Hello,

We screen chipsets before they are built into computers. We need a plug-in burn-in board with one open-top socket, so that weak chips fail in our rack and not later. We would take about 500 a year. It's a middle-priced product: cost counts, but poor contact that rejects good chips costs us more.

The package is 25 x 24 mm with a 1 mm substrate. It has 874 balls, 0.3 mm across and standing 0.2 mm, 0.5 mm apart at the closest; the final ball map will follow. It runs at 125 °C. Each ball needs at least 0.08 N. The package may take 150 N in all, none of it on the middle 15 mm square. With the socket shut, a thermal head must reach the die from above on a pedestal 14 mm square. Its carrier passes 45 mm above the tray.

Our loader drops the package in vertically. To open the socket it presses down at four points, each 36 mm from the package's centre in both directions, through 15 mm at most. It can push with 150 N, but operators do it by hand too, so opening should take under 80 N. Once released, the socket must shut and stay shut by itself. We must be able to change it without soldering.

The rack fixes the card: 228 mm long over its tabs, 110 mm wide, 1.57 mm thick within 10%. The signal tab is 45.5 mm wide and the power tab 30.5 mm, with 11.5 mm between. The tray supports it on two strips 6 mm wide, 90 mm apart, with its underside 10 mm up. Mass: 400 g at most.

The rack gives 5 V, and an ordinary finger carries 3 A. The chip draws 6 A at 1.3 V for its core, which must come on last, and lesser rails of 1.2 to 3.3 V; about 11 W in all. Our debug lead is 2 x 16 ways at 2 mm, and our clock leads are SMP.

We expect you have the usual machining, printing, sheet-metal and assembly work in house, with outside moulders, platers, board houses and spring makers.

# The design

**874 small forces**

I start at the balls. At 0.08 N each, the least total is 70 N, and the package may take 150 N. That is a narrow band for a stack of plates, pins and board, so the contacts have to be soft: a height error must cost little force.

Stamped contacts soldered to the board would be cheaper each, but then the socket could not be changed without soldering. I choose bought double-ended spring probes, 0.26 mm across the barrel, which only press on gold lands. Each gives 0.08 N as fitted and 0.12 N more per millimetre. I aim for 0.33 mm of working stroke: 0.08 + 0.12 x 0.33 = 0.12 N a ball, or 105 N for 874. Four light springs under the nest bring it to about 108 N. My estimate of all tolerances is a stroke of 0.12 to 0.52 mm. That gives 0.094 to 0.142 N a ball and at most about 128 N in all. At 125 °C the parts give about 0.1 mm more, which would leave 0.02 mm and 0.082 N at the worst. That is too close to call: the probes' own spread and their loss of force when hot aren't in it.

The probes stand in a block of three PEEK plates, each 3 mm thick. The outer two have stepped cells, 0.29 mm for the barrel and 0.16 mm for the plunger, so that the barrel is captive. The middle plate guides the barrels and holds two dowels. Above them a floating plate carries the package in a nest of 25.2 x 24.2 mm, with a tapered cup for each ball. It can sink 0.8 mm, so at 0.52 mm it is still off its stop and the probes and light springs alone set the force.

These four plates have about 3,500 tiny square holes per socket, or 1.75 million a year at 500 sockets. Drilling them singly makes no sense, so the plates are injection moulded round combs of ground core pins. This asks for short pins, so the block's plates are cored out behind the cells to 1.8 and 1.2 mm. At 0.5 mm pitch the wall between barrel cells is 0.21 mm, and 0.14 mm at the cups' rims; the moulder must show that filled PEEK fills both before the moulds are cut. Dowel holes are reamed afterwards. The cells follow a provisional ball map until the final one arrives.

**Opening by a push, with less force than it clamps**

The loader can only press down, so a lid with a side latch is out. The simplest open-top socket has springs that press the package directly, and a frame that lifts them off. But then the push must overcome at least the clamp force, 108 N, and the limit is 80 N. I need leverage that grows as the socket shuts.

So two doors swing on links round pins in the base, and each is driven by a yoke from its nose to a push frame. With the socket shut, a yoke runs from (3.5, 23.5) to (26.7, 22), in y and z: 1.5 mm of fall over 23.2 mm, nearly level. It is a toggle. A door loaded with 54 N at its middle pin, 11.2 mm from the hinge, needs 54 x 11.2 / 6.5 = 93 N along the yoke. At that slope this takes 6 N of lift, so 12 N holds both doors. Ten return springs give 40 N with the frame up and 63 N with it down. The hardest point comes before the end of the travel, where I estimate 33 N.

The frame travels 13 mm, and the doors turn 86 degrees. Their pads then stand about 27 mm apart, for a package 24 mm wide. The frame slides on four hardened posts with 0.1 mm of play over at least 9 mm, so it can tilt about 0.6 degrees. Its corners reach out to 40 mm, under the loader's points.

Each door is a pressure plate in 1 mm stainless sheet with a moulded pad beneath. It rocks 2.8 degrees on its middle pins, so that the pad lies flat on the package. The pad's rib bears on a band 3 mm wide along the substrate's rim. It is set to travel 0.85 mm past the package's free height: about 0.5 mm goes in pin play and flex, and the rest is contact stroke.

Plates, yokes and links are laser-cut 304 sheet, the first two quarter hard and bent, with pivot holes finished in a jig. Pins are turned in 303 with standard clip grooves. Base, frame and pads are moulded in PPS-GF40, which takes the heat and leaves little machining: only post, pin and small screw holes are drilled.

**Keeping the board flat**

The probes push the board down with 105 N between screws 57 mm apart. A strip of 1.6 mm board 43 mm wide would bow by about a millimetre (105 x 57³ / (48 x 20,000 x 14.7) = 1.4 mm), which is more than the whole working stroke. A 4 mm stainless plate under the socket brings that down to a few hundredths. Carried under the whole card it would weigh 190 x 110 x 4 mm x 8 g/cm³ = 670 g, far over the limit. So it is 64.5 x 43 mm and about 80 g, with a 1.2 mm relief for capacitors and a polyimide film between it and the board. Four M2.5 screws pass through it into brass inserts in the base, and they alone release the socket.

Two sawn aluminium rails, 6 x 10 mm, set the card's height on the tray.

**Power**

The rack gives 5 V, so the chip's rails have to be made on the card, with step-down modules and regulators; this program leaves out the circuit. The input is 11 / 5 = 2.2 A before converter losses, which comes near the 3 A of an ordinary finger, so it is to enter on broad pads on the power tab. The chip's rails must come on in turn, the core last. Neither pads nor sequencing are in the model yet. Two nets run as soldered jumper wires held by tape.

**Assembly**

The board is populated first. The probe block is built on its own: spacer, dowels, lower plate, probes, upper plate. The doors are pinned up as two units. The base takes inserts, posts, probe block, springs, floating plate and keepers, then the doors, return springs, frame, stop screws and frame pins. The socket is then screwed to the board, and the rails follow. Stiff grease on pins and posts also slows the frame's rise.

**Check against the brief**

- Package and 874 contacts: met; the map is provisional. The open doors clear the falling package by about 1.5 mm a side.
- At least 0.08 N a ball: to be tested hot. By calculation it is 0.12 N, 0.094 N at the worst when cold, and only 0.082 N at the worst at 125 °C. If the maker's spread and hot loss take it below 0.08 N, a firmer probe is needed.
- At most 150 N on the package: 108 N by calculation, and about 128 N at the worst. That meets it only if the probes' spread adds under 22 N; if it adds more, probes of closer tolerance are needed.
- Middle 15 mm square untouched: met; the rib's inner edges are 18.4 x 17.4 mm apart.
- Pedestal of 14 mm: to be tested. The window is 14.8 x 15.8 mm. That leaves 0.4 mm a side, and the doors' side play could use all of it if every gap adds up one way. Before release the gaps must be summed, and the window widened if they do.
- Carrier at 45 mm: met with the socket shut. The yokes' bridges are then highest, at 10 + 1.6 + 0.1 + 28.4 = 40.1 mm. The open doors reach about 47 mm, so the buyer is still to be asked whether the carrier keeps away until they shut; if not, the doors must be lower.
- Loader points and 15 mm travel: met, 13 mm. The posts stand 12 mm proud of the lowered frame, but well inside the points.
- Opening under 80 N: 63 N from the springs; friction is to be tested. A push on one corner alone may bind the frame, so operators should press two opposite sides.
- Shuts by itself: to be tested. The margin is 40 N against 33 N, and the thickest package with the tightest pins may use it all. The return springs must then be stronger, within the 80 N for opening.
- Socket changed without soldering: met, four screws.
- 125 °C: the probes are rated for 150 °C; life when hot is to be tested.
- Card outline, tabs and tray: met, 228 x 110 mm, tabs 45.5 and 30.5 mm, 11.5 mm apart, rails at 90 mm and 10 mm high. Thickness may be 1.41 to 1.73 mm; a 1.6 mm board 10% over is 1.76 mm, so the order must state the band.
- Mass: 330 g against 400 g, without the power circuit, whose mass must be added up and stay under 70 g.
- Supply, core last: not shown. The circuit must be drawn and its sequence worked out, then tested. Debug and SMP connectors are fitted.
- Cost: not costed. The probes and the three fine moulds are the places to look first.

design.py (build123d, millimetres) builds the pieces and their assembly, and ends with product, the parts list, where each made piece names the folder of its shop programs. Its other words: bodies: what moves as one, the first standing still; joins: how the copies of a body hold; joints: a tree, each at 0 in the pose drawn; holds_by: the pair that keeps a setting, or hand, or load; flexible: thin and springy; stops: copies that meet at the end of a range; loops: pins that close a linkage; springs: their two ends; order: each copy with the way it comes from, and how far; show: about six seconds of the product at work; set: formed after fitting; part_of: the larger machine; yearly: how many are made in a year; spec: the ratings, loads, sizes and flows of such a product; harnesses: wires and cables with their ends, holds and runs, cut to length. Part 1 of 2:

FILE: design.py
"""Burn-in board with an open-top socket for a 25 x 24 mm chipset of 874 balls."""
from math import radians, tan

from build123d import *
from build123d.topology import SkipClean


DRAFT, SHUT_OFF = 0.5, 3
SIDES = (1, -1)


def four(x, y):
    return [(x, y), (-x, y), (-x, -y), (x, -y)]


def row(count, pitch):
    return [round((i - (count - 1) / 2) * pitch, 3) for i in range(count)]


# Board; the origin is the middle of the socket
BOARD_T, BOARD_Y, BOARD_LEFT, BOARD_RIGHT = 1.6, 55, -65, 125.5  # card edge, 1.57 mm (0.062 in) +-10%
TAB_ROOT, TAB_END, TAB_Y, POWER_TAB_Y, SIGNAL_TAB_Y = 142.5, 163, 47.5, 17, (-40, 5.5)
BEVEL_ANGLE, BEVEL_DEPTH = 20, 1.1
TOOLING_HOLES = [(x, s * 50.5) for x in (-60.5, 121) for s in SIDES]
CORNER_HOLES = [(x + way * u, s * (BOARD_Y - v)) for x, way in ((BOARD_LEFT, 1), (BOARD_RIGHT, -1)) for s in SIDES
                for u, v in ((1.5, 1.5), (3.3, 1.5), (5.1, 1.5), (1.5, 3.3), (1.5, 5.1))]
METER_HOLES = [(x, y - 5.5 * i) for i in range(7) for x, y in ((-58, 44.2), (-61.2, 41.5))]
PROBE_HOLES = [(59, -12.2), (101.3, 20.3), (102, -21.6)]
BEADS, BEAD_D, SOLDER_H = METER_HOLES + PROBE_HOLES, 1.8, 0.6
# Three-way solder jumpers are discs of three sectors: x, y and the direction of the sector that stays bare
SELECTOR_D, SELECTOR_GAP = 3, 0.25
BRIDGED = [(44, -11.5, 240), (44, -15.5, 240), (68.8, -28.2, 180), (77.2, -27.8, 60), (81.3, -27.8, 60)]
UNBRIDGED = [(65.2, -33, 180), (69.7, -33, 180)]
BUS_HOLES = [(-60.4, -11.6 - y) for y in row(3, 2.54)]
JACKS = [(-46.2, y) for y in (42, 34, 9, 1, -8, -16)]
TERMINAL_AT, TERMINAL_PITCH = (-59, -26), 4
HEADER_AT, HEADER_PITCH, HEADER_WAYS, HEADER_HOLE = (73.3, -41.3), 2, 16, 0.8
HEADER_H, HEADER_WALL, HEADER_PIN, HEADER_TAIL = 5, 0.9, 0.5, 2.6
HEADER_HEEL, HEADER_BACK, HEADER_FLOOR, HEADER_MOUTH, HEADER_NOSE = 1, -2.6, -3.9, -7, -9  # y, from between the rows of holes
HEADER_PINS = [(HEADER_AT[0] + x, HEADER_AT[1]) for x in row(HEADER_WAYS, HEADER_PITCH)]
LOOPS, LOOP_SPAN, LOOP_WIRE, LOOP_HOLE = [(-58.5, -40.3, 0), (-52, -29.3, -55)], 7, 1, 1.2
LOOP_H, LOOP_R, LOOP_TAIL = 4.5, 2, 2.4
JUMPER_FROM, JUMPER_TO = [(49.5, 9.5), (49, 2.5)], [(93, -26.5), (91.5, -24.7)]
JUMPER_WAYS = [([(50.6, 4), (54, -4.2), (58, -7), (66, -8.2), (72, -7)], [(86, -6.6), (90.6, -10), (90.9, -20.5), (93, -22.5)]),
               ([(51.5, -0.6), (53.3, -4.8), (57.6, -7.8), (66, -9), (72, -7.8)], [(85.8, -7.4), (89.8, -10.4), (90.1, -20.5)])]
TAPE_AT, LABEL_AT = (77.4, -7), (98, 48.8)

# Rails and backing plate
RAIL_X, RAIL_W, RAIL_H, LONG_RAIL, SHORT_RAIL, RAIL_NOSE = 45, 6, 10, 92, 79, 2
RAIL_SCREW_Y, RAIL_DOWEL_Y, RAIL_PIN_D, RAIL_PIN_HOLE = 25, 35, 2, 2.1
BACKING, BACKING_T, BACKING_R, EDGE_BREAK = (64.5, 43), 4, 3.5, 0.3
RELIEF, RELIEF_DEPTH, FILM_T = (28, 27), 1.2, 0.125
SOCKET_SCREWS, SOCKET_SCREW_HOLE, HEAD_BORE, HEAD_DEPTH, INSERT_D = four(28.5, 7.8), 2.9, 5.2, 2.6, 3.5
BOARD_HOLES = [(four(RAIL_X, RAIL_SCREW_Y), 3.2), (SOCKET_SCREWS, SOCKET_SCREW_HOLE)]
PLATED_HOLES = [(TOOLING_HOLES, 1.5), ([(RAIL_X, s * RAIL_DOWEL_Y) for s in SIDES], RAIL_PIN_HOLE)]

# Contacts; heights in the socket count from the film under it
PACKAGE, BALL_PITCH, ROW_PITCH = (25, 24), 0.5, 1.25
SUBSTRATE_T, BALL_H, BALL_HOLE, CUP_W, CUP_DEPTH = 1, 0.2, 0.24, 0.36, 0.25  # square cups for balls 0.3 across
# The balls have the right number and least pitch; their map is a guess
CORE_BALLS = [(x, y) for y in row(9, 0.8) for x in row(11, 0.65)]
SIDE_BALLS = [(s * (7.15 + u), v) for s in SIDES for v in row(7, ROW_PITCH) for u in row(10, 0.7)]
END_BALLS = [(v, s * (7.2 + u)) for s in SIDES for v in row(5, ROW_PITCH) for u in row(9, 0.7)]
CORNER_BALLS = [p for i, u in enumerate(row(11, 0.65)) for j, v in enumerate(row(9, 0.65)) if (i + j) % 2 == 0
                for p in four(7 + u, 7.3 + v)]
EDGE_BALLS = [(s * x, y) for x, count in ((11.75, 43), (11, 43)) for s in SIDES for y in row(count, BALL_PITCH)]
EDGE_BALLS += [(x, s * y) for y, count in ((10.5, 41), (11.25, 46)) for s in SIDES for x in row(count, BALL_PITCH)]
CELLS = CORE_BALLS + SIDE_BALLS + END_BALLS + CORNER_BALLS + EDGE_BALLS
EDGE_BALLS.remove((-11.25, -11.25))  # the index corner has no ball
BALLS = CORE_BALLS + SIDE_BALLS + END_BALLS + CORNER_BALLS + EDGE_BALLS
# Each contact is a spring probe: 0.08 N as fitted, and 0.12 N more a mm. Its barrel is captive between the shoulders
# of two stepped cells and guided midway by the spacer, with 0.21 of plastic or more to the next
BARREL_D, PLUNGER_D, BARREL_FLOAT, CROWN = 0.26, 0.13, 0.1, 0.05
BARREL_CELL, PLUNGER_CELL, LIP_T = 0.29, 0.16, 0.6
FIELD, FIELD_T, WEB_T = (24.8, 23.8), 1.8, 1.2  # the plates are cored out behind the cells, to keep their core pins short
GUIDE, SPACER, GUIDE_T, FILM_WINDOW = (42, 28), (44, 38.6), 3, (26, 25)
DOWEL_D, DOWEL_CORE, DOWEL_PRESS, DOWEL_SLIP, DOWEL_SLIDE, DOWEL_RUN, DOWEL_FREE = 2.5, 2.3, 2.48, 2.52, 2.53, 2.55, 2.9
SOCKET_DOWELS = [(s * 18.5, 4) for s in SIDES]  # off centre, so that the socket fits one way
PLATE_SCREWS = four(15, 11) + four(-15, 6.5)  # from above and from below by turns
BLOCK_SCREWS, SMALL_HOLE, SMALL_BORE, SMALL_DEPTH = four(9, 16.7), 1.8, 3.3, 1.8
BOARD_HOLES += [(SOCKET_DOWELS, DOWEL_RUN)]

# Socket base and floating plate
BODY, FLANGE_T, TOWER, HOLLOW, WALL_Z = (66.6, 66), 4, (50.8, 46.4), (44.8, 39.4), 13
SHOULDER_Z, DECK_Z = 2 * GUIDE_T, 3 * GUIDE_T
FLOAT_W, FLOAT_H, FLOAT_T, FLOAT_CORNER, FLOAT_TRAVEL = 44, 3, 1.5, 5, 0.8
FLOAT_Z = DECK_Z + FLOAT_TRAVEL
SEAT_Z = FLOAT_Z + FLOAT_T
NEST, NEST_LEAD, NEST_RELIEF = (PACKAGE[0] + 0.2, PACKAGE[1] + 0.2), 1, 3
NEST_CORNERS = four(NEST[0] / 2, NEST[1] / 2)
FLOAT_SPRINGS, FLOAT_SPRING_D, FLOAT_SPRING_WIRE, FLOAT_SPRING_Z = four(15, 17.5), 3, 0.25, 7
KEEPER, KEEPER_T, KEEPER_Y, KEEPER_SCREW_X, KEEPER_SEAT = (16, 3.6), 1, 21.3, 4.5, 12.6

# Push frame: ten springs lift it with 40 N, and 63 N hold it down
FRAME_TOP, FRAME_H, FRAME_SKIN = 27, 10, 1.5
FRAME_Z = FRAME_TOP - FRAME_H
STROKE = FRAME_Z - FLANGE_T
EAR, EAR_X, EAR_Y, OPENING_X, OPENING_Y, BAY_X, BAY_Y = 40, 31.5, 23, 31, 23.5, 23, 24.5
FRAME_PLAY, BAR_Y, BAR_STEP = 0.3, 16, 1
POSTS, POST_L, POST_BORE, SLEEVE_R = four(30.8, 23.6), 26, 2.6, 2.1
SLOT_W, SLOT_END, CLIP_X, GATE_MARKS = 1.8, 30.7, 33.3, four(23.1, 30.3)
SPRINGS = four(19.5, 29.8) + [(x, s * 28.3) for x in row(3, 9.5) for s in SIDES]
SPRING_D, SPRING_WIRE, SPRING_ROOM, SPRING_Z = 6.4, 0.5, 6.8, 1
SPRING_L = FRAME_TOP - FRAME_SKIN - SPRING_Z
STOPS, STOP_D, STOP_HEAD, STOP_HEAD_H, STOP_THREAD, STOP_SLOT = four(19.6, 23.3), 2.5, 3.5, 1, 3.8, 0.4
EYES, EYE_R, EYE_T, EYE_HOLE, STOP_NUT_Z = four(STOPS[0][0], 24.9), 3.6, 3, 2.75, 1.9
STOP_L = STROKE + EYE_T

# Doors: nearly shut, the yokes are toggles that bring the frame home; the contacts alone then set the 108 N on the chip
# Pivots are (y, z)
BASE_PIVOT, FRAME_PIVOT, NOSE_PIN, MIDDLE_PIN = (19.2, 16), (26.7, 22), (3.5, 23.5), (8, 19.7)
ROCK, ROCK_HOLE = 2.8, 2.25  # each plate rocks on its middle pins, as far as wider holes round the nose pins allow
ROCK_HOLE_AT = Vector(MIDDLE_PIN) + (Vector(NOSE_PIN) - MIDDLE_PIN).rotate(Axis.Z, -ROCK / 2)
PLATE_X, PLATE_Y, PLATE_Z, SEAM, SHEET_T, WINDOW = 25.5, 18.4, 16, 0.3, 1, (14.8, 15.8)
SIDE_FLANGE_H, BACK_FLANGE_H, BACK_FLANGE_X, CORNER_RELIEF = 10, 5.5, 22, 2.5
STOP_NOTCH = (5, 3.3)  # the open door's flange passes the stop screws
PEGS = [(s * x, y) for s in SIDES for x, y in ((11, 2.6), (17.3, 2.6), (17.3, 7.5), (17.3, 14.4))]
LOCATORS = [(x, PEGS[-1][1]) for x in row(3, 6)]
PEG_HOLE, PEG_D, PEG_HEAD, PEG_L = 1.2, 1.1, 1.8, 1.4
SINK_HOLES = [(s * 21.4, y, d) for s in SIDES for y, d in ((2.6, 1.6), (7.5, 2.8), (13.2, 1.6))]
PAD_X, PAD_Y, PAD_T, PAD_RIB, RIB_START, RIB_R = 19.2, 16, 1.5, 3, 5, 0.3
PRESS = 0.85  # play and flex take about 0.5 of it and the contacts the rest, so that the nest stays off its stop
PAD_H = PLATE_Z - (SEAT_Z + SUBSTRATE_T - PRESS)
SIDE_PLAY, YOKE_T, LINK_R = 0.1, 1.2, 2.5
INNER_LINK_X = PLATE_X + SIDE_PLAY
YOKE_X = INNER_LINK_X + SHEET_T + SIDE_PLAY
OUTER_LINK_X = YOKE_X + YOKE_T + SIDE_PLAY
LINKS_END = OUTER_LINK_X + SHEET_T + SIDE_PLAY
BRIDGE_Y, BRIDGE_W, BRIDGE_BEND_Z = 20.1, 2.2, 26
PIN_HOLE, PIN_D, PIN_HEAD, PIN_HEAD_H, PIN_TIP, PIN_CHAMFER = 2, 1.96, 3, 0.5, 0.8, 0.15
LINK_HOLES = [Vector(p) - BASE_PIVOT for p in (BASE_PIVOT, MIDDLE_PIN, NOSE_PIN)]
PLATE_PIN_HOLES = [(*MIDDLE_PIN, PIN_HOLE), (ROCK_HOLE_AT.X, ROCK_HOLE_AT.Y, ROCK_HOLE)]
GROOVE_D, GROOVE_W, CLIP_T = 1.5, 0.5, 0.4  # DIN 6799 1.5
DOOR_PIN_GRIP = LINKS_END - (PLATE_X - SHEET_T)
FRAME_PIN_X, FRAME_PIN_L, PULL_X = 23.8, 16, 36.3
FRAME_PIN_GROOVES = [FRAME_PIN_X + FRAME_PIN_L - x - GROOVE_W / 2 for x in (CLIP_X, PULL_X)]
DRILL_POINT = 0.3 * PIN_HOLE
LUG_X, PIVOT_PIN_END, PIVOT_PIN_L = (22.35, 25), 30.4, 8
PIVOT_CLIP_X = LUG_X[1] + SIDE_PLAY
PIVOT_GROOVE = PIVOT_PIN_END - PIVOT_CLIP_X - (CLIP_T + GROOVE_W) / 2

ON_FLOOR = (Align.CENTER, Align.CENTER, Align.MIN)
HANGING = (Align.CENTER, Align.CENTER, Align.MAX)


def level(z):
    return Plane.XY.offset(z)


def make_board():
    low, high = SIGNAL_TAB_Y
    with BuildPart() as board:
        with BuildSketch() as outline:
            Polygon((BOARD_LEFT, -BOARD_Y), (BOARD_RIGHT, -BOARD_Y), (BOARD_RIGHT, -TAB_Y), (TAB_ROOT, -TAB_Y),
                    (TAB_ROOT, low), (TAB_END, low), (TAB_END, high), (TAB_ROOT, high), (TAB_ROOT, POWER_TAB_Y),
                    (TAB_END, POWER_TAB_Y), (TAB_END, TAB_Y), (BOARD_RIGHT, TAB_Y), (BOARD_RIGHT, BOARD_Y),
                    (BOARD_LEFT, BOARD_Y), align=None)
            fillet(outline.vertices(), 1)
        extrude(amount=BOARD_T)
        with BuildSketch(Plane.XZ):  # the tabs are bevelled on both faces
            for z, s in ((0, 1), (BOARD_T, -1)):
                Polygon((TAB_END - BEVEL_DEPTH, z), (TAB_END, z), (TAB_END, z + s * BEVEL_DEPTH * tan(radians(BEVEL_ANGLE))), align=None)
        extrude(amount=BOARD_Y, both=True, mode=Mode.SUBTRACT)
        for places, d in BOARD_HOLES + PLATED_HOLES + [(CORNER_HOLES + BEADS + BUS_HOLES, HEADER_HOLE)]:
            with Locations(places):
                Hole(d / 2)
        with Locations(HEADER_AT), GridLocations(HEADER_PITCH, HEADER_PITCH, HEADER_WAYS, 2):
            Hole(HEADER_HOLE / 2)
        with Locations([Pos(x, y) * Rot(Z=turn) for x, y, turn in LOOPS]), GridLocations(LOOP_SPAN, 0, 2, 1):
            Hole(LOOP_HOLE / 2)
    return board.part


def make_long_rail():
    with BuildPart() as rail:
        Box(LONG_RAIL, RAIL_W, RAIL_H, align=ON_FLOOR)
        with GridLocations(2 * RAIL_SCREW_Y, 0, 2, 1):
            Hole(3 / 2)  # M3
    return rail.part


def make_short_rail():
    with BuildPart() as rail:
        Box(SHORT_RAIL, RAIL_W, RAIL_H, align=ON_FLOOR)
        chamfer(rail.edges().filter_by(Axis.Z), RAIL_NOSE)
        with GridLocations(2 * RAIL_SCREW_Y, 0, 2, 1):
            Hole(3 / 2)  # M3
        with GridLocations(2 * RAIL_DOWEL_Y, 0, 2, 1):
            Hole(RAIL_PIN_D / 2)
    return rail.part


def make_backing_plate():
    with BuildPart() as plate:
        with BuildSketch():
            RectangleRounded(*BACKING, BACKING_R)
        extrude(amount=BACKING_T)
        chamfer(plate.edges().group_by(Axis.Z)[-1], EDGE_BREAK)
        with BuildSketch():  # room for the capacitors under the chip
            RectangleRounded(*RELIEF, BACKING_R)
        extrude(amount=RELIEF_DEPTH, mode=Mode.SUBTRACT)
        with Locations(level(BACKING_T)), Locations(SOCKET_SCREWS):
            CounterBoreHole(SOCKET_SCREW_HOLE / 2, HEAD_BORE / 2, HEAD_DEPTH)
    return plate.part


def make_insulator():
    with BuildPart() as film:
        with BuildSketch():
            RectangleRounded(*BACKING, BACKING_R)
            RectangleRounded(*RELIEF, BACKING_R, mode=Mode.SUBTRACT)
            with Locations(SOCKET_SCREWS):
                Circle(SOCKET_SCREW_HOLE / 2, mode=Mode.SUBTRACT)
        extrude(amount=FILM_T)
    return film.part


def socket_outline():
    x, y = BODY[0] / 2, BODY[1] / 2
    with BuildSketch() as outline:
        Polygon((0, 0), (x, 0), (x, EAR_Y - EAR + x), (EAR, EAR_Y), (EAR, EAR), (EAR_X, EAR),
                (EAR_X - EAR + y, y), (0, y), align=None)
        mirror(about=Plane.YZ)
        mirror(about=Plane.XZ)
    return outline.sketch


def make_socket_film():
    outline = socket_outline()
    with BuildPart() as film:
        with BuildSketch():
            add(outline)
            RectangleRounded(*FILM_WINDOW, 1, mode=Mode.SUBTRACT)
            for places, d in ((SOCKET_SCREWS, SOCKET_SCREW_HOLE), (SOCKET_DOWELS, DOWEL_FREE)):
                with Locations(places):
                    Circle(d / 2, mode=Mode.SUBTRACT)
        extrude(amount=FILM_T, dir=(0, 0, 1))
    return film.part


def base_hollows():
    with BuildPart() as hollows:
        with BuildSketch():
            RectangleRounded(*HOLLOW, 3)
        extrude(amount=SHOULDER_Z, taper=DRAFT)
        with BuildSketch(), Locations(STOPS):  # pockets for the M2 nuts
            RegularPolygon(2.1, 6, major_radius=False)
        extrude(amount=STOP_NUT_Z, taper=DRAFT)
    return hollows.part


def make_base(drilled=True):
    pivot_y, pivot_z = BASE_PIVOT
    lug_r, cheek_x = 2.5, OPENING_X - FRAME_PLAY
    hollows = base_hollows()
    with BuildPart() as base:
        with BuildSketch():
            RectangleRounded(*BODY, 2)
        extrude(amount=FLANGE_T, taper=DRAFT)
        with BuildSketch(), Locations(POSTS):  # feet of the guide posts
            Circle(4)
        extrude(amount=FLANGE_T, taper=DRAFT)
        with BuildSketch(level(FLANGE_T)):  # tower, with wells for the frame's eyes
            Rectangle(*TOWER)
            with Locations(EYES):
                Circle(EYE_R + FRAME_PLAY, mode=Mode.SUBTRACT)
        extrude(amount=DECK_Z - FLANGE_T, taper=DRAFT)
        with BuildSketch(level(FLANGE_T)), Locations(four((LUG_X[1] + LINKS_END) / 2, pivot_y)):  # webs to the cheeks
            Rectangle(LINKS_END - LUG_X[1] + 1, 3)
        extrude(amount=WALL_Z - FLANGE_T, taper=DRAFT)
        with BuildSketch(level(FLANGE_T)):  # cheeks carry the pivots
            near, far = pivot_y - 1.5 * lug_r, POSTS[0][1] - SLEEVE_R - FRAME_PLAY
            with Locations(four((LINKS_END + cheek_x) / 2, (near + far) / 2)):
                Rectangle(cheek_x - LINKS_END, far - near)
        extrude(amount=pivot_z + lug_r - FLANGE_T, taper=DRAFT)
        with BuildSketch(level(DECK_Z)), GridLocations(sum(LUG_X), 0, 2, 1):  # side walls; each pivot's clip lies between wall and link
            Rectangle(LUG_X[1] - LUG_X[0], 2 * (pivot_y + lug_r))
        extrude(amount=pivot_z + lug_r - DECK_Z, taper=DRAFT)
        with BuildSketch(level(pivot_z + lug_r)):  # they are low between their lugs
            Rectangle(TOWER[0], 2 * (pivot_y - lug_r))
        extrude(amount=WALL_Z - pivot_z - lug_r, taper=DRAFT, mode=Mode.SUBTRACT)
        fillet(base.edges().group_by(Axis.Z)[-1].filter_by(Axis.X), 2)
        with BuildSketch(level(DECK_Z)):  # seats of the keepers
            with GridLocations(0, 2 * KEEPER_Y, 1, 2):
                RectangleRounded(KEEPER_SEAT, KEEPER[1], 1)
        extrude(amount=SEAT_Z - DECK_Z, taper=DRAFT)
        add(hollows, mode=Mode.SUBTRACT)
        with BuildSketch(level(DECK_Z)):  # window for the upper contact plate
            RectangleRounded(GUIDE[0] + 0.6, GUIDE[1] + 0.6, 2)
        extrude(amount=-GUIDE_T, taper=DRAFT, mode=Mode.SUBTRACT)
        with BuildSketch(level(DECK_Z)), Locations(FLOAT_SPRINGS):
            Circle(FLOAT_SPRING_D / 2 + 0.2)
        extrude(amount=FLOAT_SPRING_Z - DECK_Z, taper=DRAFT, mode=Mode.SUBTRACT)
        with BuildSketch(level(FLANGE_T)):  # spring seats; the outer ones are open to the edge
            with Locations(four(SPRINGS[0][0], BODY[1] / 2)):
                SlotCenterToCenter(BODY[1] - 2 * SPRINGS[0][1], SPRING_ROOM, rotation=90)
            with Locations(SPRINGS[4:]):
                Circle(SPRING_ROOM / 2)
        extrude(amount=SPRING_Z - FLANGE_T, taper=DRAFT, mode=Mode.SUBTRACT)
        with BuildSketch(level(SPRING_Z)):  # spring pegs
            with Locations(SPRINGS):
                Circle(2.2)
        extrude(amount=11, taper=1)
        for places, d in ((SOCKET_SCREWS, INSERT_D), (STOPS, 2.1)):
            with Locations(places):
                Hole(d / 2)
        if drilled:
            with Locations(POSTS):
                Hole(DOWEL_PRESS / 2)
            with Locations(BLOCK_SCREWS):
                Hole(1.6 / 2)  # M1.6
            with Locations(level(SEAT_Z)), Locations(four(KEEPER_SCREW_X, KEEPER_Y)):
                Hole(1.6 / 2, 5)  # M1.6
            with Locations(Plane.YZ), Locations([(s * pivot_y, pivot_z) for s in SIDES]):
                Hole(PIN_HOLE / 2)
    return base.part


def cells(places, *steps):
    """The room that a square core pin leaves at each place; steps are its (height, width)."""
    half = [(width / 2, z) for z, width in steps]
    with BuildPart() as cell:
        for plane, mode in ((Plane.XZ, Mode.ADD), (Plane.YZ, Mode.INTERSECT)):
            with BuildSketch(plane):
                Polygon(*half, *[(-x, z) for x, z in reversed(half)], align=None)
            extrude(amount=BALL_PITCH, both=True, mode=mode)
    return [Pos(x, y) * cell.solid() for x, y in places]


def spacer_cells():
    return cells(CELLS, (GUIDE_T - WEB_T, BARREL_CELL), (GUIDE_T, BARREL_CELL))


def contact_cells():  # each shoulder slopes at 45 degrees, and leads the plunger into its hole
    shoulder = GUIDE_T - LIP_T
    return cells(CELLS, (GUIDE_T - FIELD_T, BARREL_CELL), (shoulder - (BARREL_CELL - PLUNGER_CELL) / 2, BARREL_CELL),
                 (shoulder, PLUNGER_CELL), (GUIDE_T, PLUNGER_CELL))


def ball_cups():
    return cells(BALLS, (0, BALL_HOLE), (FLOAT_T - CUP_DEPTH, BALL_HOLE), (FLOAT_T, CUP_W))


def pierced(blank, field):
    with SkipClean():  # there are no faces to merge
        return blank - field


def field_hollow(floor):
    with BuildPart() as hollow:
        with BuildSketch():
            RectangleRounded(*FIELD, 0.8)
        extrude(amount=GUIDE_T - floor, taper=DRAFT)
        fillet(hollow.edges().group_by(Axis.Z)[-1], 0.4)
    return hollow.part


def spacer_blank(drilled=True):
    hollow = field_hollow(WEB_T)
    with BuildPart() as spacer:
        with BuildSketch():
            RectangleRounded(*SPACER, 3)
        extrude(amount=GUIDE_T, taper=DRAFT)
        add(hollow, mode=Mode.SUBTRACT)
        with Locations(SOCKET_DOWELS):
            Hole((DOWEL_PRESS if drilled else DOWEL_CORE) / 2)
        with Locations(BLOCK_SCREWS):
            Hole(SMALL_HOLE / 2)
        if drilled:
            with Locations(PLATE_SCREWS):
                Hole(1.6 / 2)  # M1.6
    return spacer.part


def make_spacer():  # the middle plate: it holds the dowels and guides the contacts' barrels
    return pierced(spacer_blank(), spacer_cells())


def contact_plate_blank(drilled=True):
    hollow = field_hollow(FIELD_T)
    with BuildPart() as plate:
        with BuildSketch():
            RectangleRounded(*GUIDE, 2)
        extrude(amount=GUIDE_T, taper=DRAFT)
        add(hollow, mode=Mode.SUBTRACT)
        with Locations(SOCKET_DOWELS):
            Hole((DOWEL_SLIP if drilled else DOWEL_CORE) / 2)
        with Locations(level(GUIDE_T)), Locations(PLATE_SCREWS):
            CounterBoreHole(SMALL_HOLE / 2, SMALL_BORE / 2, SMALL_DEPTH)
    return plate.part


def make_contact_plate():
    return pierced(contact_plate_blank(), contact_cells())


def floating_plate_blank(drilled=True):
    with BuildPart() as plate:
        with BuildSketch() as outline:
            Rectangle(FLOAT_W, FLOAT_W)
            chamfer(outline.vertices(), FLOAT_CORNER)
        extrude(amount=FLOAT_H, taper=DRAFT)
        with BuildSketch(level(FLOAT_T)):  # nest for the 25 x 24 package
            Rectangle(*NEST)
        extrude(amount=FLOAT_H - FLOAT_T, taper=-DRAFT, mode=Mode.SUBTRACT)
        chamfer(plate.faces().sort_by(Axis.Z)[-1].inner_wires()[0].edges(), NEST_LEAD)
        with BuildSketch(level(FLOAT_H)), Locations(NEST_CORNERS):  # the package's corners lie free
            Circle(NEST_RELIEF / 2)
        extrude(amount=FLOAT_T - FLOAT_H, taper=DRAFT, mode=Mode.SUBTRACT)
        for length, depth in ((KEEPER[0], FLOAT_H - FLOAT_T), (KEEPER_SEAT, FLOAT_H)):  # ledges under the keepers, notches round their seats
            with BuildSketch(level(FLOAT_H)), GridLocations(0, 2 * KEEPER_Y, 1, 2):
                RectangleRounded(length + 0.6, KEEPER[1] + 0.6, 1.3)
            extrude(amount=-depth, taper=DRAFT, mode=Mode.SUBTRACT)
        with Locations(SOCKET_DOWELS):
            Hole((DOWEL_SLIDE if drilled else DOWEL_CORE) / 2)
    return plate.part


def make_floating_plate():
    return pierced(floating_plate_blank(), ball_cups())


def make_keeper():
    with BuildPart() as keeper:
        with BuildSketch():
            RectangleRounded(*KEEPER, 1)
            with GridLocations(2 * KEEPER_SCREW_X, 0, 2, 1):
                Circle(1.8 / 2, mode=Mode.SUBTRACT)
        extrude(amount=KEEPER_T)
    return keeper.part


def frame_hollows():
    with BuildPart() as hollows:
        with BuildSketch():
            Polygon((33.4, 19), (38.2, 23.8), (38.2, 38.2), (32.2, 38.2), (29.8, 35.8), (29.8, 31), (35.6, 31),
                    (35.6, 22.8), (33.4, 22.8), align=None)
            mirror(about=Plane.YZ)
            mirror(about=Plane.XZ)
            with Locations(SPRINGS):
                Circle(SPRING_ROOM / 2)
            with Locations(four(14.7, 26.3)):
                Circle(1.1)
        extrude(amount=FRAME_H - FRAME_SKIN, dir=(0, 0, 1), taper=DRAFT)
        with BuildSketch(), Locations(four(SPRINGS[0][0], BODY[1] / 2)):  # the outer spring pockets open to the outside
            Rectangle(4.6, 3)
        extrude(amount=FRAME_H - FRAME_SKIN, taper=SHUT_OFF)
    return hollows.part


def make_frame(drilled=True):
    pin_y, pin_z = FRAME_PIVOT
    outline, hollows = socket_outline(), frame_hollows()
    with BuildPart() as frame:
        extrude(outline, amount=FRAME_H, dir=(0, 0, 1), taper=DRAFT)
        with BuildSketch(level(FRAME_H)):  # opening, with slots for the yokes' tails
            Rectangle(2 * OPENING_X, 2 * OPENING_Y)
            with GridLocations(OPENING_X + BAY_X, 0, 2, 1):
                Rectangle(OPENING_X - BAY_X, 2 * BAY_Y)
            with GridLocations(2 * YOKE_X + YOKE_T, 0, 2, 1):
                Rectangle(SLOT_W, 2 * SLOT_END)
            with Locations(four(SPRINGS[0][0], BODY[1] / 2)):  # notches over the outer springs
                Rectangle(3, 1.8)
        extrude(amount=-FRAME_H, taper=DRAFT, mode=Mode.SUBTRACT)
        with BuildSketch(level(FRAME_H)), Locations((-13.8, 0.5 - OPENING_Y)):  # index notch
            Circle(1.2)
        extrude(amount=-FRAME_H, taper=DRAFT, mode=Mode.SUBTRACT)
        with BuildSketch(level(FRAME_H)), Locations(STOPS):
            Circle(2.1)
        extrude(amount=EYE_T - FRAME_H, taper=DRAFT, mode=Mode.SUBTRACT)
        with BuildSketch(), Locations(EYES):  # eyes under the stop screws' heads
            Circle(EYE_R)
        extrude(amount=EYE_T, taper=DRAFT)
        with BuildSketch(), Locations(POSTS):  # sleeves on the guide posts
            Circle(SLEEVE_R)
        extrude(amount=FRAME_H, taper=DRAFT)
        with Locations(STOPS):
            Hole(EYE_HOLE / 2)
        add(hollows, mode=Mode.SUBTRACT)
        with BuildSketch(level(FRAME_H)), Locations(four(CLIP_X, pin_y)):  # the pins' clips go in from above, and are pushed off from below
            Rectangle(1.3, 4.8)
        extrude(amount=-FRAME_H, taper=DRAFT, mode=Mode.SUBTRACT)
        with BuildSketch(level(FRAME_H)):
            with Locations(GATE_MARKS):
                Rectangle(3.6, 3.6)
        extrude(amount=-0.6, taper=5, mode=Mode.SUBTRACT)
        with BuildSketch(level(FRAME_H - 0.6)), Locations(GATE_MARKS):
            Circle(0.9)
        extrude(amount=0.4, taper=5)
        with BuildSketch(level(FRAME_H)):  # sunk panels and a dimple
            with Locations((0, 29.3)):
                Rectangle(12.5, 3.2)
            with Locations((0, -26.2)):
                Rectangle(3.4, 1.4)
            with Locations((0, -31.4)):
                Circle(0.7)
        extrude(amount=-0.3, taper=5, mode=Mode.SUBTRACT)
        with BuildSketch(level(FRAME_H)):  # the side bars are lower than the ears
            Rectangle(2 * EAR, 2 * BAR_Y)
        extrude(amount=-BAR_STEP, taper=5, mode=Mode.SUBTRACT)
        with BuildSketch(level(FRAME_H - BAR_STEP)), Locations((-32.4, -14.5)):  # arrow at ball A1
            RegularPolygon(1, 3)
        extrude(amount=-0.3, taper=5, mode=Mode.SUBTRACT)
        if drilled:
            with Locations(POSTS):
                Hole(POST_BORE / 2)
            for s in SIDES:  # the pins are pushed in to the holes' ends
                with Locations([Pos(s * FRAME_PIN_X, t * pin_y, pin_z - FRAME_Z) * Rot(Y=90 * s) for t in SIDES]):
                    Cylinder(PIN_HOLE / 2, EAR, align=ON_FLOOR, mode=Mode.SUBTRACT)
                    Cone(0, PIN_HOLE / 2, DRILL_POINT, align=HANGING, mode=Mode.SUBTRACT)
    return frame.part


def make_pressure_plate():
    with BuildPart() as plate:
        with BuildSketch(Plane.XZ.offset(-SEAM)) as across:  # floor and side flanges
            Rectangle(2 * PLATE_X, SIDE_FLANGE_H, align=(Align.CENTER, Align.MIN))
            fillet(across.vertices().group_by(Axis.Y)[0], 2 * SHEET_T)
            with Locations((0, SHEET_T)):
                RectangleRounded(2 * (PLATE_X - SHEET_T), 2 * SIDE_FLANGE_H, SHEET_T,
                                 align=(Align.CENTER, Align.MIN), mode=Mode.SUBTRACT)
        extrude(amount=SEAM + CORNER_RELIEF - PLATE_Y)
        with BuildSketch(Plane.YZ) as along:  # back flange
            with Locations((PLATE_Y, 0)):
                Rectangle(CORNER_RELIEF, BACK_FLANGE_H, align=(Align.MAX, Align.MIN))
            fillet(along.vertices().group_by(Axis.Y)[0].sort_by(Axis.X)[-1], 2 * SHEET_T)
            with Locations((PLATE_Y - SHEET_T, SHEET_T)):
                RectangleRounded(PLATE_Y, PLATE_Y, SHEET_T, align=(Align.MAX, Align.MIN), mode=Mode.SUBTRACT)
        extrude(amount=BACK_FLANGE_X, both=True)
        Box(*WINDOW, SHEET_T, align=ON_FLOOR, mode=Mode.SUBTRACT)
        with Locations([(x, PLATE_Y, BACK_FLANGE_H) for x, _ in STOPS[:2]]):
            Box(STOP_NOTCH[0], 3 * SHEET_T, STOP_NOTCH[1], align=HANGING, mode=Mode.SUBTRACT)
        with Locations(level(SHEET_T)), Locations(PEGS + LOCATORS):
            CounterSinkHole(PEG_HOLE / 2, PEG_HEAD / 2, counter_sink_angle=90)
        for x, y, d in SINK_HOLES:
            with Locations((x, y)):
                Hole(d / 2)
        for y, z, d in PLATE_PIN_HOLES:
            with Locations(Plane.YZ), Locations((y, z - PLATE_Z)):
                Hole(d / 2)
    return plate.part


def make_pusher_pad(staked=True):
    rim_x, rim_y = PACKAGE[0] / 2 - 0.3, PACKAGE[1] / 2 - 0.3
    with BuildPart() as pad:
        with BuildSketch():
            with Locations((0, SEAM)):
                Rectangle(2 * PAD_X, PAD_Y - SEAM, align=(Align.CENTER, Align.MIN))
            Rectangle(*WINDOW, mode=Mode.SUBTRACT)
        extrude(amount=-PAD_T, taper=DRAFT)
        with BuildSketch(level(-PAD_T)):  # the rib presses the substrate's rim, clear of the die
            with Locations((0, RIB_START)):
                Rectangle(2 * rim_x, rim_y - RIB_START, align=(Align.CENTER, Align.MIN))
            Rectangle(2 * (rim_x - PAD_RIB), 2 * (rim_y - PAD_RIB), mode=Mode.SUBTRACT)
        extrude(amount=PAD_T - PAD_H, taper=1)
        fillet(pad.edges().group_by(Axis.Z)[0], RIB_R)
        with Locations(LOCATORS):
            Cylinder(PEG_D / 2, SHEET_T, align=ON_FLOOR)
        with Locations(PEGS):
            if staked:  # the pegs are melted flush into the plate's countersinks
                Cylinder(PEG_HOLE / 2, SHEET_T, align=ON_FLOOR)
                with Locations((0, 0, SHEET_T)):
                    Cone(PEG_HOLE / 2, PEG_HEAD / 2, (PEG_HEAD - PEG_HOLE) / 2, align=HANGING)
            else:
                Cylinder(PEG_D / 2, PEG_L, align=ON_FLOOR)
    return pad.part


def make_link():
    with BuildPart() as link:
        with BuildSketch():
            Polygon(*LINK_HOLES, align=None)
            offset(amount=LINK_R)
        extrude(amount=SHEET_T)
        with Locations(LINK_HOLES):
            Hole(PIN_HOLE / 2)
    return link.part


def yoke_arm():
    """One arm up to the bridge's bend, in the socket's y and z."""
    low, top, neck = NOSE_PIN[1] - LINK_R, NOSE_PIN[1] + 3.6, BRIDGE_BEND_Z - 0.6
    near, far, nose = BRIDGE_Y - BRIDGE_W / 2, BRIDGE_Y + BRIDGE_W / 2, NOSE_PIN[0] - LINK_R
    tail_y, tail_z = FRAME_PIVOT
    with BuildSketch() as arm:
        Polygon((nose, low), (tail_y, tail_z - LINK_R), (tail_y, tail_z + LINK_R), (far, neck), (far, BRIDGE_BEND_Z),
                (near, BRIDGE_BEND_Z), (near, neck), (near - 1.5, neck), (near - 4, top), (nose, top), align=None)
        fillet(arm.vertices().group_by(Axis.X)[0], LINK_R)
        with Locations(FRAME_PIVOT):
            Circle(2.8)
        with Locations(Vector(MIDDLE_PIN) + (0.3, 0.4)):  # the middle pin passes freely
            Circle(1.8, mode=Mode.SUBTRACT)
    return arm.sketch


def make_yoke():
    arm = yoke_arm()
    with BuildPart() as yoke:
        with BuildSketch(Plane.YZ.offset(YOKE_X), Plane.YZ.offset(-YOKE_X - YOKE_T)):
            add(arm)
        extrude(amount=YOKE_T)
        with BuildSketch(Plane.XZ.offset(-BRIDGE_Y)), Locations((0, BRIDGE_BEND_Z - YOKE_T)):
            RectangleRounded(2 * (YOKE_X + YOKE_T), 6 * YOKE_T, 2 * YOKE_T)
            RectangleRounded(2 * YOKE_X, 4 * YOKE_T, YOKE_T, mode=Mode.SUBTRACT)
            with Locations((0, YOKE_T)):
                Rectangle(4 * YOKE_X, 6 * YOKE_T, align=(Align.CENTER, Align.MAX), mode=Mode.SUBTRACT)
        extrude(amount=BRIDGE_W / 2, both=True)
        with Locations(Plane.YZ), Locations(NOSE_PIN, FRAME_PIVOT):
            Hole(PIN_HOLE / 2)
    return yoke.part


def grooved_pin(length, *grooves):
    with BuildPart() as pin:
        Cylinder(PIN_D / 2, length, align=ON_FLOOR)
        chamfer(pin.edges().sort_by(Axis.Z)[-1], PIN_CHAMFER)
        with BuildSketch(*map(level, grooves)):
            Circle(PIN_D)
            Circle(GROOVE_D / 2, mode=Mode.SUBTRACT)
        extrude(amount=GROOVE_W, mode=Mode.SUBTRACT)
    return pin.part


def make_door_pin():
    shank = grooved_pin(DOOR_PIN_GRIP + GROOVE_W + PIN_TIP, DOOR_PIN_GRIP)
    with BuildPart() as pin:
        add(shank)
        Cylinder(PIN_HEAD / 2, PIN_HEAD_H, align=HANGING)
    return pin.part


def make_frame_pin():  # a blade levers it out by the second groove, which lies open under the frame's ear
    return grooved_pin(FRAME_PIN_L, *FRAME_PIN_GROOVES)


def make_pivot_pin():
    return grooved_pin(PIVOT_PIN_L, PIVOT_GROOVE)


def make_stop_screw():
    with BuildPart() as screw:
        Cylinder(2 / 2, STOP_THREAD, align=HANGING)  # M2
        Cylinder(STOP_D / 2, STOP_L, align=ON_FLOOR)
        with Locations(level(STOP_L + STOP_HEAD_H)):
            Cylinder(STOP_HEAD / 2, STOP_HEAD_H, align=HANGING)
            Box(2 * STOP_HEAD, STOP_SLOT, STOP_SLOT, align=HANGING, mode=Mode.SUBTRACT)
    return screw.part


def make_spring(outer, wire, length):
    with BuildPart() as spring:
        Cylinder(outer / 2, length, align=ON_FLOOR)
        Hole(outer / 2 - wire)
    return spring.part


def make_ground_loop():
    x = LOOP_SPAN / 2
    with BuildPart() as loop:
        with BuildLine(Plane.XZ):
            FilletPolyline((-x, -LOOP_TAIL), (-x, LOOP_H), (x, LOOP_H), (x, -LOOP_TAIL), radius=LOOP_R)
        with BuildSketch(level(-LOOP_TAIL)), Locations((-x, 0)):
            Circle(LOOP_WIRE / 2)
        sweep()
    return loop.part


def make_contact():  # as fitted: the board has pushed its tail in, and its barrel bears on the upper plate's shoulder
    barrel, plunger, tip = BARREL_D / 2, PLUNGER_D / 2, SEAT_Z - BALL_H
    ledge, roll = barrel - PLUNGER_CELL / 2, barrel - plunger
    low, high = LIP_T + ledge + BARREL_FLOAT, DECK_Z - LIP_T - ledge
    with BuildPart() as contact:
        with BuildSketch(Plane.XZ):
            Polygon((0, -FILM_T), (plunger, 0), (plunger, low - roll), (barrel, low), (barrel, high), (plunger, high + roll),
                    (plunger, tip), (0, tip), align=None)
        revolve()
        with BuildSketch(Plane.XZ, Plane.YZ):  # a crown of four points bites the ball
            Polygon((-CROWN, tip), (0, tip - CROWN), (CROWN, tip), align=None)
        extrude(amount=PLUNGER_D, both=True, mode=Mode.SUBTRACT)
    return contact.part


def make_jack():  # SMP, MIL-STD-348
    with BuildPart() as jack:
        Box(5, 5, 1.2, align=ON_FLOOR)
        Cylinder(2.1, 4.1, align=ON_FLOOR)
        with Locations(level(4.1)):
            CounterSinkHole(3.18 / 2, 3.6 / 2, 2.8)
        Cylinder(0.38 / 2, 2.6, align=ON_FLOOR)
    return jack.part


def make_terminal():
    with BuildPart() as terminal:
        with BuildSketch(Plane.YZ):
            Polygon((-6, 0), (5.5, 0), (5.5, 3), (0, 4.5), (-4.8, 4.5), align=None)
        extrude(amount=TERMINAL_PITCH - 0.05, both=True)
        with GridLocations(TERMINAL_PITCH, 0, 2, 1):
            with Locations(Pos(0, -6, 2.2) * Rot(X=90)):  # wire entries
                Hole(1.4, 3)
            with Locations((0, 2.7, 2.5)):  # release buttons
                Box(2.8, 4.8, 3, align=ON_FLOOR, mode=Mode.SUBTRACT)
                Box(2.2, 4.2, 1.8, align=ON_FLOOR)
            Box(1.6, 13.1, 0.3, align=ON_FLOOR)  # solder tabs
    return terminal.part


def make_header():  # the plug of a DF11 socket: its end walls run on beside the pins' tails, and ahead as guides
    length = HEADER_PITCH * (HEADER_WAYS + 1)
    inside, skin, from_back = length - 2 * HEADER_WALL, 0.5, (Align.CENTER, Align.MAX)
    with BuildPart() as header:
        with BuildSketch(Plane.YZ) as side:
            with Locations((HEADER_HEEL, 0)):
                Rectangle(HEADER_HEEL - HEADER_NOSE, HEADER_H, align=(Align.MAX, Align.MIN))
            chamfer(side.vertices().group_by(Axis.X)[0], 0.8)
        extrude(amount=length / 2, both=True)
        with BuildSketch():
            for back, front in ((HEADER_HEEL, HEADER_BACK), (HEADER_MOUTH, HEADER_NOSE)):
                with Locations((0, back)):
                    Rectangle(inside, back - front, align=from_back)
        extrude(amount=HEADER_H, mode=Mode.SUBTRACT)
        with BuildSketch(Plane.XZ.offset(-HEADER_FLOOR)), Locations((0, HEADER_H / 2)):  # mouth
            Rectangle(inside, HEADER_H - 2 * skin)
        extrude(amount=HEADER_FLOOR - HEADER_MOUTH, mode=Mode.SUBTRACT)
        with BuildSketch(level(HEADER_H)), Locations((0, HEADER_FLOOR)):  # keyways and latch windows
            for span, depth in ((inside - 5, HEADER_FLOOR - HEADER_MOUTH), (inside - HEADER_WALL, 2)):
                with GridLocations(span, 0, 2, 1):
                    Rectangle(HEADER_WALL, depth, align=from_back)
        extrude(amount=-skin, mode=Mode.SUBTRACT)
        with BuildSketch(Plane.XZ), Locations((0, HEADER_H / 2)), GridLocations(HEADER_PITCH, HEADER_PITCH, HEADER_WAYS, 2):
            Rectangle(HEADER_PIN, HEADER_PIN)
        extrude(amount=-HEADER_FLOOR, mode=Mode.SUBTRACT)
    return header.part


def make_header_pin(side):
    y, z = side * HEADER_PITCH / 2, (HEADER_H + side * HEADER_PITCH) / 2
    with BuildPart() as pin:
        with BuildLine(Plane.YZ):
            FilletPolyline((y, -HEADER_TAIL), (y, z), (HEADER_MOUTH, z), radius=HEADER_PIN)
        with BuildSketch(level(-HEADER_TAIL)), Locations((0, y)):
            Rectangle(HEADER_PIN, HEADER_PIN)
        sweep()
    return pin.part


def make_solder_bead():  # a test point's plated hole is filled from both faces
    with BuildPart() as bead:
        with BuildSketch(Plane.XZ):
            with BuildLine():
                Polyline((0, SOLDER_H), (0, 0), (BEAD_D / 2, 0))
                TangentArc((0, SOLDER_H), (BEAD_D / 2, 0), tangent=(1, 0))
            make_face()
        revolve()
        Cylinder(HEADER_HOLE / 2 - 0.02, BOARD_T / 2, align=HANGING)
    return bead.part


def make_solder_bridge():  # it covers two sectors of a jumper
    width = (SELECTOR_D - SELECTOR_GAP) / 2
    with BuildPart() as bridge:
        with BuildSketch():
            with BuildLine(mode=Mode.PRIVATE):
                middle = CenterArc((0, 0), (SELECTOR_D - width) / 2, 115, 130)
            SlotArc(middle, width)
        extrude(amount=SOLDER_H, dir=(0, 0, 1))
        fillet(bridge.edges().group_by(Axis.Z)[-1], 0.9 * SOLDER_H)
    return bridge.part


def make_tape():
    with BuildPart() as tape:
        with BuildSketch(Plane.YZ):  # it bridges the wires and a capacitor
            path = [(-11.8, 0), (-10.6, 0), (-9.6, 2), (-5.6, 2), (-4.2, 0), (-1.7, 0), (-0.8, 0.8), (0.8, 0.8), (1.7, 0), (8.5, 0)]
            Polygon(*path, *[(y, z + 0.07) for y, z in reversed(path)], align=None)
        extrude(amount=3, both=True)
    return tape.part


def make_label():
    with BuildPart() as label:
        with BuildSketch():
            RectangleRounded(19, 6.4, 1.5)
        extrude(amount=-0.08)
    return label.part


def make_cap_screw(d, length, head, key):
    with BuildPart() as screw:
        Cylinder(head / 2, d, align=ON_FLOOR)
        chamfer(screw.edges().sort_by(Axis.Z)[-1], d / 12)
        Cylinder(d / 2, length, align=HANGING)
        with BuildSketch(level(d)):
            RegularPolygon(key / 2, 6, major_radius=False)
        extrude(amount=-0.55 * d, mode=Mode.SUBTRACT)
    return screw.part


def make_pan_screw(d, length, head, height):
    with BuildPart() as screw:
        Cylinder(head / 2, height, align=ON_FLOOR)
        fillet(screw.edges().sort_by(Axis.Z)[-1], 0.55 * height)
        Cylinder(d / 2, length, align=HANGING)
        with BuildSketch(Plane.XZ, Plane.YZ):  # cross recess
            Polygon((-d / 2, height), (-d / 6, height / 3), (d / 6, height / 3), (d / 2, height), align=None)
        extrude(amount=d / 9, both=True, mode=Mode.SUBTRACT)
    return screw.part


def make_nut():
    with BuildPart() as nut:
        with BuildSketch():
            RegularPolygon(4 / 2, 6, major_radius=False)
        extrude(amount=1.6)
        Hole(2 / 2)
    return nut.part


def make_insert():
    with BuildPart() as insert:
        Cylinder(INSERT_D / 2, FLANGE_T, align=HANGING)
        Hole(2.5 / 2)
    return insert.part


def make_dowel(length):
    with BuildPart() as dowel:
        Cylinder(DOWEL_D / 2, length, align=ON_FLOOR)
        chamfer(dowel.edges().filter_by(GeomType.CIRCLE), DOWEL_D / 10)
    return dowel.part


def make_spring_pin():
    with BuildPart() as pin:
        Cylinder(RAIL_PIN_D / 2, 10, align=HANGING)
        chamfer(pin.edges().filter_by(GeomType.CIRCLE), 0.2)
        Hole(RAIL_PIN_D / 2 - 0.4)
        Box(0.24, RAIL_PIN_D, 10, align=(Align.CENTER, Align.MAX, Align.MAX), mode=Mode.SUBTRACT)
    return pin.part


def make_clip():
    with BuildPart() as clip:
        with BuildSketch():
            Circle(2)
            Circle(GROOVE_D / 2, mode=Mode.SUBTRACT)
            Rectangle(2, 1.28, align=(Align.MIN, Align.CENTER), mode=Mode.SUBTRACT)
        extrude(amount=CLIP_T)
    return clip.part


TOP = RAIL_H + BOARD_T
SOCKET_Z = TOP + FILM_T
SOCKET = Pos(0, 0, SOCKET_Z)
PLATES = [SOCKET * Pos(Z=GUIDE_T) * Rot(Y=180), SOCKET * Pos(Z=SHOULDER_Z)]  # lower, upper
UNDER = Pos(0, 0, RAIL_H - FILM_T) * Rot(X=180)
DOORS = [SOCKET, SOCKET * Rot(Z=180)]  # back, front


def on_pivots(x, *pivots):
    """Places on both sides of both doors, with z outward along the pivot and x downward."""
    return [door * Plane((s * x, y, z), x_dir=(0, 0, -1), z_dir=(s, 0, 0)).location
            for door in DOORS for s in SIDES for y, z in pivots]

if __name__ == "__main__":
    contact, jack, loop, keeper, nut = make_contact(), make_jack(), make_ground_loop(), make_keeper(), make_nut()
    plate, pad, link, yoke = make_pressure_plate(), make_pusher_pad(), make_link(), make_yoke()
    door_pin, frame_pin, stop_screw, clip = make_door_pin(), make_frame_pin(), make_stop_screw(), make_clip()
    pivot_pin, spring_pin, insert = make_pivot_pin(), make_spring_pin(), make_insert()
    dowel, post, block_screw = make_dowel(14), make_dowel(POST_L), make_cap_screw(1.6, 6, 3, 1.5)
    return_spring = make_spring(SPRING_D, SPRING_WIRE, SPRING_L)
    float_spring = make_spring(FLOAT_SPRING_D, FLOAT_SPRING_WIRE, FLOAT_Z - FLOAT_SPRING_Z)
    contact_plate, rail_screw = make_contact_plate(), make_pan_screw(3, 10, 5.6, 2.4)
    socket_screw, keeper_screw = make_cap_screw(2.5, 8, 4.5, 2), make_cap_screw(1.6, 5, 3, 1.5)
    upper_pin, lower_pin, bead, bridge = make_header_pin(1), make_header_pin(-1), make_solder_bead(), make_solder_bridge()
    link_xs = (INNER_LINK_X, -INNER_LINK_X - SHEET_T, OUTER_LINK_X, -OUTER_LINK_X - SHEET_T)
    assembly = Compound(children=[
        Pos(0, 0, RAIL_H) * make_board(),  # Board-1
        Pos(-RAIL_X, 0) * Rot(Z=90) * make_long_rail(),  # Long rail-1
        Pos(RAIL_X, 0) * Rot(Z=90) * make_short_rail(),  # Short rail-1
        *[Pos(RAIL_X, s * RAIL_DOWEL_Y, TOP) * spring_pin for s in SIDES],  # Rail pin
        *[Pos(x, y, TOP) * rail_screw for x, y in four(RAIL_X, RAIL_SCREW_Y)],  # Rail screw
        *[Pos(x, y, TOP) * jack for x, y in JACKS],  # Coaxial jack
        Pos(*TERMINAL_AT, TOP) * make_terminal(),  # Terminal-1
        Pos(*HEADER_AT, TOP) * make_header(),  # Header-1
        *[Pos(x, y, TOP) * upper_pin for x, y in HEADER_PINS],  # Upper header pin
        *[Pos(x, y, TOP) * lower_pin for x, y in HEADER_PINS],  # Lower header pin
        *[Pos(x, y, z) * Rot(X=turn) * bead for z, turn in ((TOP, 0), (RAIL_H, 180)) for x, y in BEADS],  # Solder bead
        *[Pos(x, y, TOP) * Rot(Z=turn) * bridge for x, y, turn in BRIDGED],  # Solder bridge
        *[Pos(x, y, TOP) * Rot(Z=turn) * loop for x, y, turn in LOOPS],  # Ground loop
        Pos(*TAPE_AT, TOP) * make_tape(),  # Tape-1
        Pos(*LABEL_AT, RAIL_H) * make_label(),  # Label-1
        Pos(0, 0, RAIL_H - FILM_T) * make_insulator(),  # Insulator-1
        UNDER * make_backing_plate(),  # Backing plate-1
        *[UNDER * Pos(x, y, BACKING_T - HEAD_DEPTH) * socket_screw for x, y in SOCKET_SCREWS],  # Socket screw
        Pos(0, 0, TOP) * make_socket_film(),  # Socket film-1
        SOCKET * make_base(),  # Socket base-1
        *[SOCKET * Pos(x, y) * Rot(X=180) * insert for x, y in SOCKET_SCREWS],  # Socket insert
        *[SOCKET * Pos(x, y) * post for x, y in POSTS],  # Guide post
        *[place * contact_plate for place in PLATES],  # Contact plate
        SOCKET * Pos(Z=GUIDE_T) * make_spacer(),  # Spacer-1
        *[SOCKET * Pos(x, y) * contact for x, y in BALLS],  # Contact
        *[SOCKET * Pos(x, y, -1.5) * dowel for x, y in SOCKET_DOWELS],  # Socket dowel
        *[place * Pos(x, y, GUIDE_T - SMALL_DEPTH) * block_screw for place in PLATES for x, y in PLATE_SCREWS[::2]],  # Plate screw
        *[SOCKET * Pos(x, y, GUIDE_T) * Rot(X=180) * block_screw for x, y in BLOCK_SCREWS],  # Block screw
        *[SOCKET * Pos(x, y, FLOAT_SPRING_Z) * float_spring for x, y in FLOAT_SPRINGS],  # Float spring
        SOCKET * Pos(Z=FLOAT_Z) * make_floating_plate(),  # Floating plate-1
        *[SOCKET * Pos(0, s * KEEPER_Y, SEAT_Z) * keeper for s in SIDES],  # Keeper
        *[SOCKET * Pos(x, y, SEAT_Z + KEEPER_T) * keeper_screw for x, y in four(KEEPER_SCREW_X, KEEPER_Y)],  # Keeper screw
        SOCKET * Pos(Z=FRAME_Z) * make_frame(),  # Push frame-1
        *[SOCKET * Pos(x, y, SPRING_Z) * return_spring for x, y in SPRINGS],  # Return spring
        *[SOCKET * Pos(x, y, FLANGE_T) * stop_screw for x, y in STOPS],  # Stop screw
        *[SOCKET * Pos(x, y, STOP_NUT_Z) * Rot(X=180) * nut for x, y in STOPS],  # Stop nut
        *[door * Pos(Z=PLATE_Z) * plate for door in DOORS],  # Pressure plate
        *[door * Pos(Z=PLATE_Z) * pad for door in DOORS],  # Pusher pad
        *[door * yoke for door in DOORS],  # Yoke
        *[door * Pos(x, *BASE_PIVOT) * Plane.YZ.location * link for door in DOORS for x in link_xs],  # Link
        *[place * Rot(X=180) * pivot_pin for place in on_pivots(PIVOT_PIN_END, BASE_PIVOT)],  # Pivot pin
        *[place * Rot(Z=90 * s) * clip for place, s in zip(on_pivots(PIVOT_CLIP_X, BASE_PIVOT), 2 * SIDES[::-1])],  # Pivot clip
        *[place * door_pin for place in on_pivots(PLATE_X - SHEET_T, NOSE_PIN, MIDDLE_PIN)],  # Door pin
        *[place * clip for place in on_pivots(LINKS_END, NOSE_PIN, MIDDLE_PIN)],  # Door clip
        *[place * Rot(X=180) * frame_pin for place in on_pivots(FRAME_PIN_X + FRAME_PIN_L, FRAME_PIVOT)],  # Frame pin
        *[place * clip for place in on_pivots(CLIP_X - CLIP_T / 2, FRAME_PIVOT)],  # Frame clip
    ])


UP, DOWN, RIGHT, LEFT = [0, 0, 1], [0, 0, -1], [1, 0, 0], [-1, 0, 0]


def copies(name, count, after=0):
    return [f"{name}-{after + i + 1}" for i in range(count)]


def put(names, way, travel=30):
    return {"put": names, "from": way, "travel": travel}


def made(folder, material, finish):
    return {"folder": folder, "material": material, "finish": finish}


def contact_steps():  # the contacts drop singly into their cells
    passes = {}
    for name, (x, y) in zip(copies("Contact", len(BALLS)), BALLS):
        passes.setdefault((x // BALL_PITCH % 3, y // BALL_PITCH % 3), []).append(name)
    return [put(names, UP, 12) for names in passes.values()]


def door_copies(i):
    return [*copies("Link", 4, 4 * i), *copies("Door pin", 4, 4 * i), *copies("Door clip", 4, 4 * i)]


def door_steps(i):
    links, pins, s = copies("Link", 4, 4 * i), copies("Door pin", 4, 4 * i), SIDES[i]
    return [{"put": [f"Pressure plate-{i + 1}"]}, put([f"Pusher pad-{i + 1}"], DOWN), put(links[:2], DOWN),
            put([f"Yoke-{i + 1}"], UP), put(links[2:], DOWN),
            {"put": pins[:2], "path": [[-8 * s, 0, 0], [0, 0, 15]]}, {"put": pins[2:], "path": [[8 * s, 0, 0], [0, 0, 15]]},
            put(copies("Door clip", 4, 4 * i), UP)]


def pivot(point, s):
    return {"at": [0, s * point[0], SOCKET_Z + point[1]], "axis": [-s, 0, 0]}


def jumper(i, nets, lengths):
    before, after = [[[x, y, TOP + 0.5] for x, y in way] for way in JUMPER_WAYS[i]]
    return {"name": f"Jumper {i + 1}", "after": "Label-1",
            "ends": {"a": {"board": "Board-1", "ref": f"W{i + 1}", "out": [0.3, -1, 0.6]},
                     "b": {"board": "Board-1", "ref": f"W{i + 3}", "out": [-0.2, 1, 0.6]}},
            "holds": {"tape": {"by": "Tape-1", "after": "Tape-1", "at": [TAPE_AT[0], TAPE_AT[1] + 0.4 * SIDES[i], TOP + 0.4], "along": RIGHT}},
            "runs": [{"via": ["a", lengths[0], *before, "tape", lengths[1], *after, "b"], "dressed": True}],
            "wires": [[nets, "a.1", "b.1", "AWG30 PTFE blue", 0.01]]}


HALVES = (("back", 1), ("front", -1))
BLACK, AMBER, NATURAL = "#2b2b2d plastic", "#e3bd45 plastic", "#c9b99a plastic"
STEEL, ANODISED = "stainless steel", "#1d1d1f anodised aluminium"
HEADER, SOLDER = "shrouded right-angle pin header 2 x 16, 2 mm", "solder Sn96.5Ag3Cu0.5"
HEADER_CONTACTS = copies("Upper header pin", HEADER_WAYS) + copies("Lower header pin", HEADER_WAYS)
SOLDER_ABOVE = copies("Solder bead", len(BEADS)) + copies("Solder bridge", len(BRIDGED))
SOLDER_BELOW = copies("Solder bead", len(BEADS), len(BEADS))

product = {
    "name": "Chipset burn-in board with open-top socket",
    "yearly": 500,
    "pieces": {
        "Board": made("board", "FR4", "green"),
